**Product**
A miniature linear guide carriage, size 12, long type. It runs on a hardened steel ball-guide rail that is sold separately.

**Who needs it**
Builders of 3D printers, small routers and instruments. They need a stiff, smooth axis that bolts straight into existing machines.

**Must fit**
- Rail: 12 wide, 8 high, top chamfers 0.5 mm, up to 1 m long. Each side has one ball groove of two 1.26 mm arcs. It is made for contact at 45°, with the ball centred 6.25 mm from the rail's middle and 5.5 mm above its foot. A slot 1 mm wide runs along the groove's bottom, to 4.5 mm from the middle.
- Machine table: mounting face 13 ±0.04 mm above the rail's foot; four M3 threads, 3.5 mm deep, on 20 × 20 mm.
- Width 27 mm; locating side 7.5 ±0.04 mm from the rail's side; 3 mm free underneath.

**Targets**
- Length over everything: 50 mm at most
- Mass in use: 60 g at most
- Static load: 5 kN down, 2 kN up or sideways
- Static moment: 15 N m about each axis
- Travel limited only by the rail; speed to 1 m/s
- Push force, greased and unloaded: under 1.5 N
- 0 to 70 °C, in workshop dust
- Can be greased from either end while mounted, through a 1.2 mm needle

**Delivery and handling**
- Shipped without the rail. The user puts it on by hand, without tools, and loses no pieces.

**Making it**
- 200,000 a year
- Our trade is small precision metalwork and moulding. We cannot saw drawn steel profile this short, and we have no formed grinding wheel small enough for grooves of this size.

**Design reasoning**

**What the loads ask of one groove a side**

The rail has one groove on each side, so two rows of balls must carry every load. Contact at 45° on both arcs of a groove lets a row resist downward, lifting and side loads.

The groove also picks the ball. A 3/32 inch ball, 2.381 mm, gives a groove radius of 1.26 / 2.381 = 0.53 of its diameter. A 2 mm ball would give 0.63, a looser contact with higher stress. A 2.5 mm ball would give 0.504, almost full contact, which skids and drags.

Pitch and yaw set the row's length. I choose 13 balls a row at 2.41 mm and rate the carriage at 5.88 kN static. Each ball then carries 5880 / 26 = 226 N vertically, or 320 N along its contact line. I leave out the end balls, which sit in the eased raceway ends, and let ball load follow the 1.5 power of squeeze. The moment is 226 × 4 × 2.41 × Σ n(n/5)^1.5, for n = 1 to 5, or about 21 N m. Nine balls a row would give about 9 N m by the same sum, which is too little.

**Endless travel in 50 mm**

A captive cage of balls is simpler, but it lags by half the travel. For 950 mm of travel it would need about 475 mm of extra raceway. The balls must therefore recirculate.

The return bore could lie above the raceway or outside it. With a turn radius of 2.25 mm, a bore above would be centred 10 mm up and leave 0.4 mm of steel to the rounded corner of the rail channel. Beside the raceway, at 10.75 mm from the middle, it leaves 2.0 mm toward the raceway and 1.45 mm to the outer side. A 3 mm turn radius would put the bore's edge at 13.55 mm, outside the 13.5 mm half width.

The 2.6 mm bore gives each ball 0.22 mm of play. One loop is 2 × 31.8 + 2π × 2.25 = 77.7 mm long. It takes 32 balls, or 76.2 mm; a 33rd does not fit.

**A steel U with plastic ends**

The block is an inverted U, 31.8 mm long, in 20MnCr5. It is case-hardened because the raceways need a hard skin and the legs a tough core. Its channel clears the rail by 0.2 mm a side and 0.5 mm above.

At 5 kN the balls push each leg outward with 2500 N. The web over the channel is 4.2 mm thick at the top relief. Its stress is 2500 × 5.1 / (31.8 × 4.2² / 6) + 2500 / (31.8 × 4.2) = 155 MPa, well below the core's yield of at least 600 MPa.

The M3 holes stand above the return bores. Flat floors leave 0.95 mm of steel between them.

Drawn profile is ruled out, so the block is milled from flat bar, then drilled, tapped and reamed soft. Lands, locating side and raceways are ground after hardening, in one holding. Without a formed wheel, each raceway arc is ground as narrow tangents 5° apart where the ball bears, within 0.0012 mm of the arc. The last 2.5 mm at each end opens by 0.015 mm, so balls take up load gradually.

Steel ends would break the mass limit. Cap and plate fill about 0.7 cm³ at each end, so steel would add some 9 g to a 52 g carriage. They are moulded in PA6-GF30.

**Turning the balls round**

A 180° tunnel cannot be released from a mould in one piece. The end cap therefore forms the outer wall, and a 1.3 mm return plate nested in it carries the half-round inner guides. Ribbed pegs on the cap, 1.68 mm over the ribs in 1.6 mm holes, centre cap, plate and block. Chamfers at each joint keep balls from catching on a step.

A solid scoop on the cap reaches into the rail's groove and lifts each ball up a 30° ramp. Its point is blunt, so that it moulds fully and does not chip.

The turn reaches 2.25 + 1.3 = 3.55 mm into the cap. A 0.95 mm wall and a 0.4 mm wire groove bring the cap to 4.9 mm.

**Keeping balls in when there is no rail**

The raceway's mouth is 2.42 mm wide, so balls would drop out. To narrow it even to one ball's diameter, the channel wall would have to come in to 5.97 mm from the middle. The rail's side is at 6.0 mm.

A 0.4 mm wire of 301 spring steel runs along each row instead. On the rail it lies in the slot, 0.08 mm clear of both balls and slot floor. Off the rail it leaves a gap of 1.67 mm to the raceway's edges, so it must give 0.71 mm to free a ball. That takes about 48EI/L³ × 0.71 = 0.2 N over a 34.4 mm span.

This carries the balls' own weight, but withstands neither a touch nor shipping. The carriage therefore travels on a moulded polypropylene keeper rail with the steel rail's width and height. The user butts the end without the gate stub against the rail and slides the carriage across. A rib 0.15 mm high on its top bends the seals' lips further and holds the carriage in place.

**Dust out, grease in**

Each end has a nitrile seal, 1.1 mm thick, moulded onto a stamped 0.3 mm core of DC01 steel. The lip is 0.08 mm tight on the rail and leans outward by 40°, so it bends instead of being squashed. The screw heads bear on steel, because rubber under them would creep and let the screws go slack. The core also traps the wires' ends in the caps.

A 1.4 mm hole through seal and cap takes the needle. The return plate closes a channel 1 mm wide and 0.6 mm deep in the cap, which leads grease to both turns.

**Bought parts and assembly**

Bought parts are 64 balls, graded in 2 µm steps to set the clearance, and four M2 × 8 ISO 7045 screws. The screws reach 2.8 mm into the block.

1. Press a return plate onto each cap's pegs, then both caps into the block.
2. Feed greased balls in at one open raceway and clip its wire over both caps. Repeat on the other side.
3. Slide in a master rail, fit the seals, and tighten the screws with thread lock at 0.06 N m while the rail centres the lips.
4. Move the carriage onto its keeper.

**Check against the brief**

- Rail and table fit, width: met, with 0.2 mm a side to the rail, M3 threads 3.5 mm deep on 20 × 20 mm, and 27 mm. The caps stay inside the block's outline.
- 3 mm below: met only at nominal size. The block's 10 mm height may vary by 0.1 mm and the mounting face by 0.04 mm, so the underside must move up by 0.14 mm, and those of the caps with it.
- Height and locating side ±0.04 mm: to be tested on a rail. The limits set for the raceways, a zone of 0.008 mm from top and side, leave room for it.
- Length: met, 31.8 + 2 × (4.9 + 0.3 + 1.6) = 45.4 mm over the screw heads, which stand 0.8 mm proud of the seals.
- Mass: met, about 52 g without the keeper.
- Static load: to be tested. The 5.88 kN holds for true arcs and counts the end balls; without them, 22 × 226 N gives only 4.97 kN. The ground tangents raise the contact stress as well. Both effects must be worked out before release; shorter run-ins and closer tangents would help. Lifting at 2 kN puts 500 N on each M3 screw. Sideways, a shoulder on the table must hold the block, since four M3 screws of class 8.8 grip with only about 4 × 2 kN × 0.15 = 1.2 kN. Whether existing tables have one is still to be asked.
- Moments: to be tested for the same reason. True arcs give about 37 N m in roll (2940 N × 12.5 mm) and 21 N m in pitch and yaw.
- Travel: met. Nothing stops the carriage at the rail's end, so the machine must.
- Speed: to be tested.
- Push force: to be tested; I expect 0.3 N oiled and up to 0.9 N dry, mostly from the seals.
- Temperature: met by the materials, which are good for −10 to 80 °C.
- Dust: to be tested. There are no seals along the underside, so a machine that makes chips needs a cover.
- Greasing: met from both ends, with a 1.2 mm needle in a 1.4 mm hole.
- Handling: to be tested, since the keeper's grip in shipping rests on the lips alone. Off any rail, a light touch of 0.2 N frees a ball, so the instructions must tell the user to slide the carriage straight from keeper to rail and back.
- Volume: not shown; the weak spot is grinding. At an estimated 18 minutes a block, 200,000 blocks take 60,000 machine hours a year, or seven grinders running day and night. A formed wheel would cut that most, but one this small must first be found.
- Wire: its cranks have 0.05 mm of play a side in the caps, which can bring it within 0.03 mm of the rail. The tolerances of wire, caps and slot must still be added up against that.

design.py (build123d, millimetres) builds the pieces and their assembly, and ends with product, the parts list, where each made piece names the folder of its shop programs. Its other words: bodies: what moves as one, the first standing still; joins: how the copies of a body hold; joints: a tree, each at 0 in the pose drawn; holds_by: the pair that keeps a setting, or hand, or load; lifted: off the floor for this move; flexible: thin and springy; order: each copy with the way it comes from, and how far; show: about six seconds of the product at work; stands: false if it is held, hung or bolted down; comes_out: pulls right out; part_of: the larger machine; yearly: how many are made in a year; spec: the ratings, loads, sizes and flows of such a product; tolerances: datums, sizes and fits that matter, by piece.

FILE: design.py
"""Miniature linear guide carriage, size 12, long, on its plastic keeper rail.

Pieces are built with x across the rail, y up from the rail's foot and z along the travel.
"""
from math import asin, cos, degrees, radians, sin, sqrt, tan

from build123d import *


# Miniature rail 12; the keeper has its width and height, and plain round grooves
RAIL_W, RAIL_H, RAIL_CHAMFER = 12, 8, 0.5
SLOT_W, SLOT_DEPTH = 1, 1.5  # room for the wire at the bottom of each groove
SLOT_FLOOR = RAIL_W / 2 - SLOT_DEPTH
KEEPER_L, KEEPER_HEEL, KEEPER_LEAD, KEEPER_GROOVE_D = 54.8, 0.9, 0.5, 2.5
KEEPER_WALL, KEEPER_RIB, KEEPER_CELLS = 1.5, 1, 4  # cored from below
GRIP_W, GRIP_L, GRIP_H, GRIP_RAMP = 6, 44.4, 0.15, 30  # a low rib from lip to lip holds the carriage in shipping
STUB_W, STUB_T, STUB_H = 2.4, 0.8, 0.4  # gate stub on one end

# Ball circuits
BALL_D = 2.381  # 3/32 inch
BALL_X, BALL_Y = 6.25, 5.5  # centres of the loaded rows, in the rail's grooves
RACE_R, CONTACT = 0.53 * BALL_D, 45  # Gothic arch
CROWN, CROWN_L = 0.015, 2.5  # ground run-in at each end of a raceway
TURN_R, PASSAGE_D, MOUTH_D = 2.25, 2.6, 2.9  # steel and plastic are both chamfered where the passage crosses a joint
TURN_X, RETURN_X = BALL_X + TURN_R, BALL_X + 2 * TURN_R
ROW_BALLS, BALL_PITCH = 13, 2.41  # with three more in each turn
TURN_STEP = 2 * degrees(asin(BALL_PITCH / 2 / TURN_R))
TURN_ANGLES = (TURN_STEP, 0, -TURN_STEP)

# Block: miniature block 12, long
BLOCK_W, BLOCK_L, TOP, BOTTOM, BLOCK_CHAMFER = 27, 31.8, 13, 3, 0.5
RELIEF_W, RELIEF_DEPTH = 12, 0.3
MARK_Y, MARK_W, MARK_DEPTH = 10, 1.1, 0.5  # groove on the reference side
CHANNEL_W, CHANNEL_TOP, CHANNEL_R = 12.4, 8.5, 1  # the raceways take in more than half of each ball
MOUNT_PITCH, MOUNT_D, MOUNT_LEAD, MOUNT_THREAD = 20, 3, 0.5, 3.5
END_THREAD, DRILL_POINT = 3.2, 140
TAP_RUN_OUT, TAP_ROOM = 2, 1.5  # pitches: the tap's lead past the full thread, and drilled hole under its tip
RACE_PROFILE = [(RACE_R, 0), (RACE_R, BLOCK_L / 2 - CROWN_L), (RACE_R + CROWN, BLOCK_L / 2)]

# End screws: ISO 7045 M2 x 8, set with thread lock at 0.06 N m
SCREW_X, SCREW_Y = 7.3, 10.2
SCREW_D, SCREW_LEAD, SCREW_L, SCREW_HOLE = 2, 0.4, 8, 2.2
HEAD_D, HEAD_H, HEAD_RIM = 4, 1.6, 0.7
CROSS_D, CROSS_W, CROSS_DEPTH, CROSS_ANGLE = 2.4, 0.6, 1.3, 58

# End caps and return plates
CAP_W, CAP_L, CAP_TOP, CAP_BOTTOM = 26.6, 4.9, 12.7, 3.1
SHOULDER, HEEL, BLEND_R, DRAFT = 1.5, 0.7, 0.6, 0.6
PLATE_T, PLATE_BOTTOM, SEAM = 1.3, 8.9, 0.05
CAP_PLAY, LEAD_L, LEAD_ANGLE = 0.3, 1, 30  # mouth and scoops lead the rail's end in
SCOOP_D, NOSE_W, RAMP_ANGLE = 2.1, 0.6, 30  # the scoop fills the rail's groove, its nose reaches into the slot
TIP_Z, TIP_W, TIP_ANGLE = 1.3, 0.5, 60  # the scoop's point is cut off blunt; the balls land on the ramp behind it
WEB_BOTTOM, GUIDE_BOTTOM, NEST_PLAY = 7.5, 4.4, 0.05  # where the plate reaches down inside the cap
SEAT_BOTTOM = 3.95  # leaves room for the gate scar on a guide's end
PEG_X, PEG_Y, PEG_D, PEG_L, PEG_HOLE, PEG_DEPTH = 10.6, 10.6, 1.45, 1.2, 1.6, 1.6
RIB_W, RIB_SPAN = 0.3, 1.68  # four crush ribs centre each peg in plate and block
OIL_Y, OIL_D, OIL_W, OIL_DEPTH, OIL_RING_D = 10.5, 1.4, 1, 0.6, 3.3
POCKETS = [(3.4, OIL_Y, 3.2, 2.2), (10.8, 9.6, 2.4, 3.2)]  # x, y, width, height
POCKET_DEPTH, POCKET_DRAFT, ROOT_R, PEG_LEAD = 2, 3, 0.5, 0.3

# Retaining wires: each end is clipped into a cranked groove in a cap's outer face, and clamped there by the seal's core
WIRE_D, WIRE_X, WIRE_BEND_R, HOOK_X, HOOK_L = 0.4, 4.78, 0.8, 11.5, 1.8
WIRE_SPAN = BLOCK_L + 2 * CAP_L - WIRE_D  # formed to within 0.05; the long legs spring over the caps and take up the rest
WIRE_GROOVE_W = 0.5  # wider than the wire, so that the cranks drop in

# End seals: nitrile, 70 Shore A, bonded to a steel core
SEAL_T, SEAL_INSET, SEAL_R = 1.1, 0.1, 0.4
NOTCH_W, NOTCH_DEPTH = 2.6, 0.3
LIP_W, LIP_LAND, LIP_SLANT, LIP_SQUEEZE = 0.3, 0.1, 40, 0.08  # the lip leans outward and bends on the rail
LIP_RELIEF, LIP_ROOM, LIP_FLOOR = 0.3, 0.9, 0.7  # the seal's body clears the rail; a groove lets the lip give way
RECESS_D, TONGUE_T, TONGUE_PLAY = 4.1, 0.3, 0.1  # a tongue screens the rail's slot without touching it
CORE_T, CORE_INSET, CORE_PLAY, CORE_R = 0.3, 0.8, 1.2, 2.5

SCREWS = [(side * SCREW_X, SCREW_Y) for side in (-1, 1)]
PEGS = [(side * PEG_X, PEG_Y) for side in (-1, 1)]
RACES = [(side * BALL_X, BALL_Y) for side in (-1, 1)]
TURNS = [(side * TURN_X, BALL_Y) for side in (-1, 1)]
RETURNS = [(side * RETURN_X, BALL_Y) for side in (-1, 1)]
UP = (Align.CENTER, Align.MIN)
STANDING = (Align.CENTER, Align.CENTER, Align.MIN)
HANGING = (Align.CENTER, Align.CENTER, Align.MAX)


def arch_centre(side, flank):
    """Centre of the upper (1) or lower (-1) arc of a raceway."""
    shift = RACE_R - BALL_D / 2
    return side * (BALL_X - shift * cos(radians(CONTACT))), BALL_Y - flank * shift * sin(radians(CONTACT))


def raceway(side):
    """Half the length of a Gothic arch, which opens a little toward the block's end."""
    with BuildPart() as arch:
        for flank, mode in ((1, Mode.ADD), (-1, Mode.INTERSECT)):
            x, y = arch_centre(side, flank)
            with BuildSketch(Plane.XZ.offset(-y)), Locations((x, 0)):
                Polygon((0, 0), *RACE_PROFILE, (0, BLOCK_L / 2), align=None)
            revolve(axis=Axis((x, y, 0), (0, 0, 1)), mode=mode)
    return arch.part


def tapped(thread, lead):
    """How deep tap and drill go for a length of full thread."""
    return thread + TAP_RUN_OUT * lead, thread + (TAP_RUN_OUT + TAP_ROOM) * lead


def point_length(d):
    return d / 2 / tan(radians(DRILL_POINT / 2))


def drilled(d, depth):
    """A blind hole that ends in the drill's point."""
    with BuildPart() as hole:
        Cylinder(d / 2, depth, align=HANGING)
        with Locations((0, 0, -depth)):
            Cone(0, d / 2, point_length(d), align=HANGING)
    return hole.part


def rail_outline(play, heel=RAIL_CHAMFER):
    """The rail without its grooves, grown by the play."""
    with BuildSketch() as outline:
        with Locations((0, RAIL_H / 2)):
            Rectangle(RAIL_W + 2 * play, RAIL_H + 2 * play)
        chamfer(outline.vertices().group_by(Axis.Y)[-1], RAIL_CHAMFER + play * (2 - sqrt(2)))
        chamfer(outline.vertices().group_by(Axis.Y)[0], heel)
    return outline.sketch


def grooves(d):
    """A round-ended notch on each loaded row, open away from the rail."""
    with BuildSketch() as notches, Locations(TURNS):
        SlotCenterToCenter(2 * TURN_R, d)
    return notches.sketch


def slots(width, floor):
    """A square-ended notch on each loaded row, whose floor lies so far from the rail's middle."""
    with BuildSketch() as notches, Locations(RACES):
        Rectangle(2 * (BALL_X - floor), width)
    return notches.sketch


def cap_outline(inset=0):
    with BuildSketch() as outline:
        with Locations((0, CAP_BOTTOM + inset)):
            Rectangle(CAP_W - 2 * inset, CAP_TOP - CAP_BOTTOM - 2 * inset, align=UP)
        chamfer(outline.vertices().group_by(Axis.Y)[-1], SHOULDER)
        chamfer(outline.vertices().group_by(Axis.Y)[0], HEEL)
        fillet(outline.vertices(), BLEND_R)
    return outline.sketch


def make_block():
    mount_tapped, mount_drilled = tapped(MOUNT_THREAD, MOUNT_LEAD)
    end_tapped, end_drilled = tapped(END_THREAD, SCREW_LEAD)
    with BuildPart() as block:
        with BuildSketch() as section:
            with Locations((0, BOTTOM)):
                Rectangle(BLOCK_W, TOP - BOTTOM, align=UP)
            chamfer(section.vertices(), BLOCK_CHAMFER)
            RectangleRounded(CHANNEL_W, 2 * CHANNEL_TOP, CHANNEL_R, mode=Mode.SUBTRACT)
            with Locations((0, TOP)):
                Rectangle(RELIEF_W, 2 * RELIEF_DEPTH, mode=Mode.SUBTRACT)
            with Locations((-BLOCK_W / 2, MARK_Y)):
                Rectangle(2 * MARK_DEPTH, MARK_W, mode=Mode.SUBTRACT)
        extrude(amount=BLOCK_L / 2)
        add([raceway(-1), raceway(1)], mode=Mode.SUBTRACT)
        with Locations(Plane.ZX.offset(TOP)), Locations((MOUNT_PITCH / 2, 0)), GridLocations(0, MOUNT_PITCH, 1, 2):
            CounterBoreHole((MOUNT_D - MOUNT_LEAD) / 2, MOUNT_D / 2, mount_tapped, mount_drilled)  # flat floors clear the return bores
        with Locations((0, 0, BLOCK_L / 2)):
            with Locations(RETURNS):
                CounterSinkHole(PASSAGE_D / 2, MOUTH_D / 2, counter_sink_angle=90)
            with Locations(RACES):  # entry chamfers of the raceways
                Cone(0, MOUTH_D / 2, MOUTH_D / 2, align=HANGING, mode=Mode.SUBTRACT)
            with Locations(SCREWS):
                Hole(SCREW_D / 2, end_tapped)
                add(drilled(SCREW_D - SCREW_LEAD, end_drilled), mode=Mode.SUBTRACT)
            with Locations(PEGS):
                add(drilled(PEG_HOLE, PEG_DEPTH), mode=Mode.SUBTRACT)
        mirror(about=Plane.XY)
    return block.part


def rebate(play=0):
    """The part of a cap's inner face that the return plate takes up."""
    with BuildSketch() as area:
        with Locations((0, WEB_BOTTOM - play)):
            Rectangle(2 * TURN_X, TOP - WEB_BOTTOM, align=UP)
        with Locations((0, PLATE_BOTTOM - play)):
            Rectangle(BLOCK_W, TOP - PLATE_BOTTOM, align=UP)
    return area.sketch


def turn_room():
    """The round-edged disc in which the balls turn; it runs out toward the rail as a straight ramp."""
    with BuildPart() as room:
        with BuildSketch() as passage:
            SlotCenterToCenter(2 * TURN_R, PASSAGE_D)
            split(bisect_by=Plane.YZ)
        revolve(axis=-Axis.Y, revolution_arc=180 - RAMP_ANGLE)
        extrude(passage.sketch.rotate(-Axis.Y, 180 - RAMP_ANGLE), TURN_R)
    return room.part


def mouths():
    """Chamfers where the ball turns meet the block."""
    with BuildPart() as cones, Locations(RACES + RETURNS):
        Cone(MOUTH_D / 2, BALL_D / 2, (MOUTH_D - BALL_D) / 2, align=STANDING)
    return cones.part


def scoops():
    """Solid pointed tongues that lift the balls out of the rail's grooves; the wires lie on their noses."""
    with BuildPart() as tongues:
        extrude(grooves(SCOOP_D), CAP_L - LEAD_L)
        extrude(Pos(Z=CAP_L - LEAD_L) * grooves(SCOOP_D), LEAD_L, taper=LEAD_ANGLE)
        with BuildPart() as noses:
            extrude(slots(NOSE_W, WIRE_X + WIRE_D / 2), CAP_L - WIRE_D)
            fillet(noses.edges().filter_by(Axis.Y).group_by(Axis.Z)[-1], WIRE_BEND_R - WIRE_D / 2)
        with BuildSketch(Plane.YZ), Locations(Location((BALL_Y, CAP_L), 180)):
            Trapezoid(TIP_W + 2 * (CAP_L - TIP_Z) / tan(radians(TIP_ANGLE)), CAP_L - TIP_Z, TIP_ANGLE, align=UP)
        extrude(amount=TURN_X, both=True, mode=Mode.INTERSECT)
    return tongues.part


def cap_lead_in():
    with BuildPart() as funnel:
        extrude(Pos(Z=CAP_L - LEAD_L) * rail_outline(CAP_PLAY), LEAD_L, taper=-LEAD_ANGLE)
    return funnel.part


def wire_grooves():
    with BuildPart() as cranked:
        with BuildSketch(Plane.XY.offset(CAP_L)):
            with BuildLine():
                FilletPolyline((WIRE_X, BALL_Y), (HOOK_X, BALL_Y), (HOOK_X, BALL_Y + HOOK_L), radius=WIRE_BEND_R)
                offset(amount=WIRE_GROOVE_W / 2)
            make_face()
            mirror(about=Plane.YZ)
        extrude(amount=-WIRE_D)
    return cranked.part


def peg():
    with BuildPart() as ribbed:
        Cylinder(RIB_SPAN / 2, PLATE_T + PEG_L, align=HANGING)
        chamfer(ribbed.edges().sort_by(Axis.Z)[0], PEG_LEAD)
        with BuildSketch():
            Circle(PEG_D / 2)
            for angle in (45, -45):
                Rectangle(2 * RIB_SPAN, RIB_W, rotation=angle)
        extrude(amount=-PLATE_T - PEG_L, mode=Mode.INTERSECT)
    return ribbed.part


def cap_pockets():
    with BuildPart() as pockets:  # under the seal, to even out the walls
        with BuildSketch(Plane.XY.offset(CAP_L)):
            for x, y, width, height in POCKETS:
                with Locations((-x, y), (x, y)):
                    Rectangle(width, height)
        extrude(amount=-POCKET_DEPTH, taper=POCKET_DRAFT)
        fillet(pockets.edges() - pockets.edges().group_by(Axis.Z)[-1], ROOT_R)
    return pockets.part


def make_end_cap():
    with BuildPart() as cap:
        extrude(cap_outline(), CAP_L)
        draft(cap.faces().filter_by(Axis.Z, reverse=True), Plane.XY.offset(PLATE_T), -DRAFT)
        extrude(Pos(Z=CAP_L - LEAD_L) * rail_outline(CAP_PLAY), -CAP_L, taper=-DRAFT, mode=Mode.SUBTRACT)
        add(cap_lead_in(), mode=Mode.SUBTRACT)
        add(scoops())
        extrude(rebate(NEST_PLAY), PLATE_T, mode=Mode.SUBTRACT)
        with Locations((0, BALL_Y)), PolarLocations(TURN_X, 2):  # ball turns
            add(turn_room(), mode=Mode.SUBTRACT)
        add(mouths(), mode=Mode.SUBTRACT)
        with BuildSketch(Plane.ZX.offset(SEAT_BOTTOM)), Locations((0, -TURN_X), (0, TURN_X)):  # seats of the guides
            Circle(PLATE_T + NEST_PLAY)
        extrude(amount=PLATE_BOTTOM - SEAT_BOTTOM, mode=Mode.SUBTRACT)
        with BuildSketch(Plane.XY.offset(PLATE_T)):  # oil channel, round the screws and down to both turns
            with Locations((0, OIL_Y)):
                Rectangle(2 * SCREW_X, OIL_W)
            with Locations(SCREWS):
                Circle(OIL_RING_D / 2)
            with Locations(TURNS):
                Rectangle(OIL_W, SCREW_Y - BALL_Y, align=UP)
        extrude(amount=OIL_DEPTH, both=True, mode=Mode.SUBTRACT)
        add([cap_pockets(), wire_grooves()], mode=Mode.SUBTRACT)
        with Locations(SCREWS):
            Hole(SCREW_HOLE / 2)
        with Locations((0, OIL_Y)):
            Hole(OIL_D / 2)
        with Locations((0, 0, PLATE_T)), Locations(PEGS):  # pegs line up cap, plate and block
            add(peg())
    return cap.part


def return_guide():
    """A half-round stem, waisted where the balls pass round it."""
    with BuildPart() as guide:
        with BuildSketch():
            with Locations((0, GUIDE_BOTTOM - BALL_Y)):
                Rectangle(PLATE_T, PLATE_BOTTOM - GUIDE_BOTTOM, align=Align.MIN)
            with Locations((TURN_R, 0)):
                Circle(PASSAGE_D / 2, mode=Mode.SUBTRACT)
        revolve(axis=-Axis.Y, revolution_arc=180)
    return guide.part


def make_return_plate():
    with BuildPart() as plate:
        extrude(cap_outline(), PLATE_T)
        draft(plate.faces().filter_by(Axis.Z, reverse=True), Plane.XY.offset(PLATE_T), DRAFT)
        chamfer(plate.edges().group_by(Axis.Z)[-1], SEAM)
        extrude(rebate(), PLATE_T, mode=Mode.INTERSECT)
        extrude(rail_outline(CAP_PLAY + NEST_PLAY), PLATE_T, mode=Mode.SUBTRACT)
        with Locations(TURNS):
            add(return_guide())
        add(mouths(), mode=Mode.SUBTRACT)
        with Locations(SCREWS):
            Hole(SCREW_HOLE / 2)
        with Locations(PEGS):
            Hole(PEG_HOLE / 2)
    return plate.part


def make_seal_core():
    with BuildPart() as core:
        with BuildSketch() as blank:
            add(cap_outline(CORE_INSET))
            RectangleRounded(RAIL_W + 2 * CORE_PLAY, 2 * (RAIL_H + CORE_PLAY), CORE_R, mode=Mode.SUBTRACT)
            fillet(blank.vertices().group_by(Axis.Y)[0].sort_by_distance((0, 0))[:2], BLEND_R)
            with Locations(SCREWS):
                Circle(SCREW_HOLE / 2, mode=Mode.SUBTRACT)
            with Locations((0, OIL_Y)):
                Circle(OIL_D / 2, mode=Mode.SUBTRACT)
        extrude(amount=CORE_T)
    return core.part


def lip_flank(behind):
    """All that lies on the rail's side of a surface so far behind the lip's wiping face."""
    tip, root = behind - LIP_SQUEEZE, behind + LIP_RELIEF
    land = Pos(Z=SEAL_T - LIP_LAND)
    rise = (root - tip) / tan(radians(LIP_SLANT))
    with BuildPart() as room:
        extrude(land * rail_outline(tip), LIP_LAND)
        extrude(land * rail_outline(tip), -rise, taper=-LIP_SLANT)
        extrude(room.faces().sort_by(Axis.Z)[0], SEAL_T - LIP_LAND - rise)
        with BuildPart(mode=Mode.SUBTRACT) as lobes:
            extrude(land * grooves(BALL_D - 2 * tip), LIP_LAND)
            extrude(land * grooves(BALL_D - 2 * tip), -rise, taper=LIP_SLANT)
            extrude(Sketch(lobes.faces().group_by(Axis.Z)[0]), SEAL_T - LIP_LAND - rise)
    return room.part


def seal_opening():
    with BuildPart() as opening:
        add(lip_flank(0))
        extrude(Pos(Z=SEAL_T) * slots(SLOT_W - 2 * TONGUE_PLAY, SLOT_FLOOR + TONGUE_PLAY), -TONGUE_T, mode=Mode.SUBTRACT)
    return opening.part


def seal_hollows():
    """The groove behind the lip, and the recesses that let the screw heads bear on the core."""
    with BuildPart() as hollows:
        extrude(Pos(Z=LIP_FLOOR) * rail_outline(LIP_ROOM), SEAL_T - LIP_FLOOR)
        add(lip_flank(LIP_W), mode=Mode.SUBTRACT)
        with Locations((0, 0, CORE_T)), Locations(SCREWS):
            Cylinder(RECESS_D / 2, SEAL_T - CORE_T, align=STANDING)
    return hollows.part


def make_end_seal():
    with BuildPart() as seal:
        extrude(cap_outline(SEAL_INSET), SEAL_T)
        fillet(seal.edges().group_by(Axis.Z)[-1], SEAL_R)
        add(seal_opening(), mode=Mode.SUBTRACT)
        add(seal_hollows(), mode=Mode.SUBTRACT)
        with BuildSketch(Plane.XY.offset(SEAL_T)), Locations((0, TOP)):  # notch that leads a needle to the oil hole
            SlotCenterToCenter(2 * (TOP - OIL_Y), NOTCH_W, rotation=90)
        extrude(amount=-NOTCH_DEPTH, taper=45, mode=Mode.SUBTRACT)
        with Locations((0, OIL_Y)):
            Hole(OIL_D / 2)
        with Locations(SCREWS):
            Hole(SCREW_HOLE / 2)
        add(make_seal_core(), mode=Mode.SUBTRACT)
    return seal.part


def make_retaining_wire():
    hook = [(WIRE_X, BALL_Y), (HOOK_X, BALL_Y), (HOOK_X, BALL_Y + HOOK_L)]
    corners = [(x, y, end * WIRE_SPAN / 2) for end in (-1, 1) for x, y in hook[::end]]
    with BuildPart() as wire:
        with BuildLine():
            FilletPolyline(corners, radius=WIRE_BEND_R)
        with BuildSketch(Plane(corners[0], z_dir=(0, -1, 0))):
            Circle(WIRE_D / 2)
        sweep()
    return wire.part


def make_keeper_rail():
    cell_pitch = (KEEPER_L - 2 * KEEPER_WALL + KEEPER_RIB) / KEEPER_CELLS
    with BuildPart() as keeper:
        with BuildSketch(Plane.ZY), Locations(Location((0, RAIL_H / 2), 180)):
            Trapezoid(KEEPER_L, RAIL_H, 90 - DRAFT)
        extrude(amount=RAIL_W / 2, both=True)
        ends = keeper.faces().sort_by(Axis.Z)
        chamfer(ends[0].edges() + ends[-1].edges(), KEEPER_LEAD)
        with BuildSketch():
            add(rail_outline(0, KEEPER_HEEL))
            add(grooves(KEEPER_GROOVE_D), mode=Mode.SUBTRACT)
            add(slots(SLOT_W, SLOT_FLOOR), mode=Mode.SUBTRACT)
        extrude(amount=KEEPER_L, both=True, mode=Mode.INTERSECT)
        for width, roof in ((RAIL_W - 2 * SLOT_DEPTH, RAIL_H), (RAIL_W, BALL_Y - SLOT_W)):  # cells narrow between the grooves
            with BuildSketch(Plane.ZX), GridLocations(cell_pitch, 0, KEEPER_CELLS, 1):
                RectangleRounded(cell_pitch - KEEPER_RIB, width - 2 * KEEPER_WALL, KEEPER_WALL / 2)
            extrude(amount=roof - KEEPER_WALL, taper=DRAFT, mode=Mode.SUBTRACT)
        with BuildSketch(Plane.ZX.offset(RAIL_H)):
            Rectangle(GRIP_L, GRIP_W)
        extrude(amount=GRIP_H, taper=90 - GRIP_RAMP)
        with BuildSketch(Plane.XZ.offset(KEEPER_LEAD - RAIL_H)), Locations((0, KEEPER_L / 2)):
            Ellipse(STUB_W / 2, STUB_H)
        extrude(amount=STUB_T)
    return keeper.part


def make_end_screw():
    with BuildPart() as screw:
        with BuildSketch(Plane.XZ):
            with BuildLine():
                Polyline((HEAD_D / 2, HEAD_RIM), (HEAD_D / 2, 0), (SCREW_D / 2, 0),
                         (SCREW_D / 2, -SCREW_L), (0, -SCREW_L), (0, HEAD_H))
                TangentArc((0, HEAD_H), (HEAD_D / 2, HEAD_RIM), tangent=(1, 0))
            make_face()
        revolve()
        with BuildSketch(Plane.XZ, Plane.YZ), Locations(Location((0, HEAD_H), 180)):
            Trapezoid(CROSS_D, CROSS_DEPTH, CROSS_ANGLE, align=UP)
        extrude(amount=CROSS_W / 2, both=True, mode=Mode.SUBTRACT)
    return screw.part


def turn(side, end, angles):
    """Places in a ball turn, from the raceway (-90 degrees) to the return bore (90)."""
    return [Vector(side * (TURN_X + TURN_R * sin(radians(a))), BALL_Y, end * (BLOCK_L / 2 + TURN_R * cos(radians(a)))) for a in angles]


def circuit(side):
    """Ball centres of one circuit in loading order: return bore, upper turn, lower turn, raceway."""
    row = [(i - ROW_BALLS // 2) * BALL_PITCH for i in range(ROW_BALLS)]
    return ([Vector(side * RETURN_X, BALL_Y, z) for z in row] + turn(side, 1, TURN_ANGLES) + turn(side, -1, TURN_ANGLES)
            + [Vector(side * BALL_X, BALL_Y, z) for z in row])


if __name__ == "__main__":
    block, plate, cap, core, seal = make_block(), make_return_plate(), make_end_cap(), make_seal_core(), make_end_seal()
    wire, keeper, screw, ball = make_retaining_wire(), make_keeper_rail(), make_end_screw(), Sphere(BALL_D / 2)
    middle = Location((0, 0, KEEPER_L / 2), (0, 0, 180))
    halves = [middle * Rot(0, 180, 0), middle]
    ends = [half * Pos(0, 0, BLOCK_L / 2) for half in halves]
    assembly = Compound(children=[
        middle * keeper,  # Keeper rail-1
        middle * block,  # Block-1
        *[end * plate for end in ends],  # Return plate
        *[end * cap for end in ends],  # End cap
        *[end * Pos(0, 0, CAP_L) * core for end in ends],  # Seal core
        *[end * Pos(0, 0, CAP_L) * seal for end in ends],  # End seal
        *[end * Pos(x, y, CAP_L + CORE_T) * Rot(0, 0, 45) * screw for end in ends for x, y in SCREWS],  # End screw, thread lock
        *[half * wire for half in halves],  # Retaining wire
        *[middle * Pos(centre) * ball for side in (-1, 1) for centre in circuit(side)],  # Ball
    ])

LOOP = len(circuit(1))
CONTACT_X, CONTACT_Y = BALL_X + BALL_D / 2 * cos(radians(CONTACT)), BALL_Y + BALL_D / 2 * sin(radians(CONTACT))
UPPER_END = (KEEPER_L + BLOCK_L) / 2
RUN_OFF = 42  # no stops: here the last ball leaves the keeper, at either end
ABOVE, BELOW = {"from": [0, 0, 1], "travel": KEEPER_L}, {"from": [0, 0, -1], "travel": KEEPER_L}


def copies(name, count):
    return [f"{name}-{i + 1}" for i in range(count)]


def fit_pair(first, second, n, way, back):
    """Two pieces of one end are put together aside, and go on as one."""
    return [{"group": f"{first} {n}", "steps": [{"put": [f"{first}-{n}"]}, {"put": [f"{second}-{n}"], **back}]},
            {"put": [f"@{first} {n}"], **way}]


def fill_circuit(n, side):
    """Greased balls go in at the open raceway and push each other round the turns; then the wire is clipped over both caps."""
    for i, place in enumerate(circuit(side), (n - 1) * LOOP + 1):
        end = -1 if place.Z < -BLOCK_L / 2 else 1
        way = [place]
        if abs(place.X) > BALL_X:
            way += [p for p in turn(side, end, range(90, -91, -20)) if abs(p.X) <= abs(place.X)] + [Vector(side * BALL_X, BALL_Y)]
        moves = [list((b - a).rotate(Axis.Z, 180)) for a, b in zip(way, way[1:])]
        yield {"put": [f"Ball-{i}"], "path": [*moves, [side * BALL_X, 0, 0], [0, TOP, 0]]}
    yield {"put": [f"Retaining wire-{n}"], "path": [[side * BALL_X, 0, 0], [0, TOP, 0]]}


END_SCREWS = copies("End screw, thread lock", 4)

product = {
    "name": "Miniature linear guide carriage, size 12, long",
    "yearly": 200000,
    "part_of": "linear axis of a machine",
    "stands": False,  # held in the hand on its keeper, bolted to a table in use
    "pieces": {
        "Block": {"folder": "block", "material": "case-hardening steel 20MnCr5", "finish": "ground steel"},
        "Return plate": {"folder": "return_plate", "material": "PA6-GF30", "finish": "#35a06e plastic"},
        "End cap": {"folder": "end_cap", "material": "PA6-GF30", "finish": "#35a06e plastic"},
        "Seal core": {"folder": "seal_core", "material": "steel DC01", "finish": "blackened steel"},
        "End seal": {"folder": "end_seal", "material": "rubber NBR", "finish": "#b02a24 rubber"},
        "Retaining wire": {"folder": "retaining_wire", "material": "stainless spring steel 301", "finish": "stainless steel", "flexible": True},
        "Keeper rail": {"folder": "keeper_rail", "material": "PP", "finish": "#38373c plastic"},
        "End screw, thread lock": {"bought": f"ISO7045 M{SCREW_D}x{SCREW_L}", "finish": "zinc steel"},
        "Ball": {"bought": f"BALL {BALL_D}"},  # one size here; graded in steps of 2 micrometres to set the clearance
    },
    "bodies": {
        "rail": ["Keeper rail-1"],
        "carriage": ["Block-1", *copies("Return plate", 2), *copies("End cap", 2), *copies("Seal core", 2), *copies("End seal", 2),
                     *END_SCREWS, *copies("Retaining wire", 2), *copies("Ball", 2 * LOOP)],
    },
    "joins": [*[[f"End cap-{n}", other, "press"] for n in (1, 2) for other in (f"Return plate-{n}", "Block-1")],
              *[[f"Retaining wire-{n}", cap, "snap"] for n in (1, 2) for cap in copies("End cap", 2)],
              *[[f"End seal-{n}", f"Seal core-{n}", "overmould"] for n in (1, 2)]],
    # the lips of both seals hold it on the keeper's rib; on a steel rail the stroke is as long as that rail allows
    "joints": [{"name": "travel", "type": "slide", "on": "rail", "moves": "carriage", "at": [0, -BALL_Y, KEEPER_L / 2], "axis": [0, 0, 1],
                "range": [-RUN_OFF, RUN_OFF], "comes_out": True, "lifted": True, "holds_by": ["End seal-1", "Keeper rail-1"]}],
    "order": [
        {"put": ["Block-1"]},
        *fit_pair("End cap", "Return plate", 1, BELOW, ABOVE),
        *fit_pair("End cap", "Return plate", 2, ABOVE, BELOW),
        *fill_circuit(1, -1),
        *fill_circuit(2, 1),
        {"put": ["Keeper rail-1"], **BELOW},
        *fit_pair("End seal", "Seal core", 1, BELOW, ABOVE),
        {"put": END_SCREWS[:2], **BELOW},
        *fit_pair("End seal", "Seal core", 2, ABOVE, BELOW),
        {"put": END_SCREWS[2:], **ABOVE},
    ],
    "show": [{"move": {"travel": to}, "seconds": seconds}
             for to, seconds in ((5, 0.6), (-5, 0.9), (RUN_OFF / 2, 1.5), (-RUN_OFF / 2, 2), (0, 1.2))],
    # lands, reference side and raceways are ground in one holding; a raceway's limits hold for both its arcs,
    # and the two raceways are straight and parallel within 0.003 between the run-ins
    "tolerances": {"Block": {
        "general": "ISO 2768-fH", "datums": [[MOUNT_PITCH / 2, TOP, 0], [-BLOCK_W / 2, BALL_Y, 0], [0, OIL_Y, BLOCK_L / 2]],
        "features": [
            *[{"at": [side * CONTACT_X, CONTACT_Y, 0], "size": [-0.01, 0.01], "position": 0.008, "ra": 0.2} for side in (-1, 1)],
            *[{"at": [x, y, 0], "size": "H9", "position": 0.05, "ra": 1.6} for x, y in RETURNS],
            *[{"at": [x, y, end * (BLOCK_L - PEG_DEPTH) / 2], "size": "H10", "position": 0.05} for x, y in PEGS for end in (-1, 1)],
            {"at": [BLOCK_W / 2, BALL_Y, 0], "place": 0.02}, {"at": [0, OIL_Y, -BLOCK_L / 2], "place": 0.03}]}},
    "spec": {
        "size": [BLOCK_W, TOP, KEEPER_L + STUB_H], "celsius": [-10, 80],
        "grams": 54,
        "mates": [["Block-1", "mini block 12"], ["Block-1", "mini block 12 long top"]],
        "loads": [{"on": "Block-1", "newtons": 5880, "way": [0, 1, 0], "at": [0, -TOP, KEEPER_L / 2]}],
        # from the upper oil hole to both turns, open to the air; the lower end is alike
        "flows": [{"of": "oil", "bar": 0, "bore": 0.5, "in": [0, -OIL_Y, UPPER_END + CAP_L],
                   "out": [x, -y - PASSAGE_D / 2, UPPER_END + PLATE_T + OIL_DEPTH / 2]} for x, y in TURNS],
    },
}
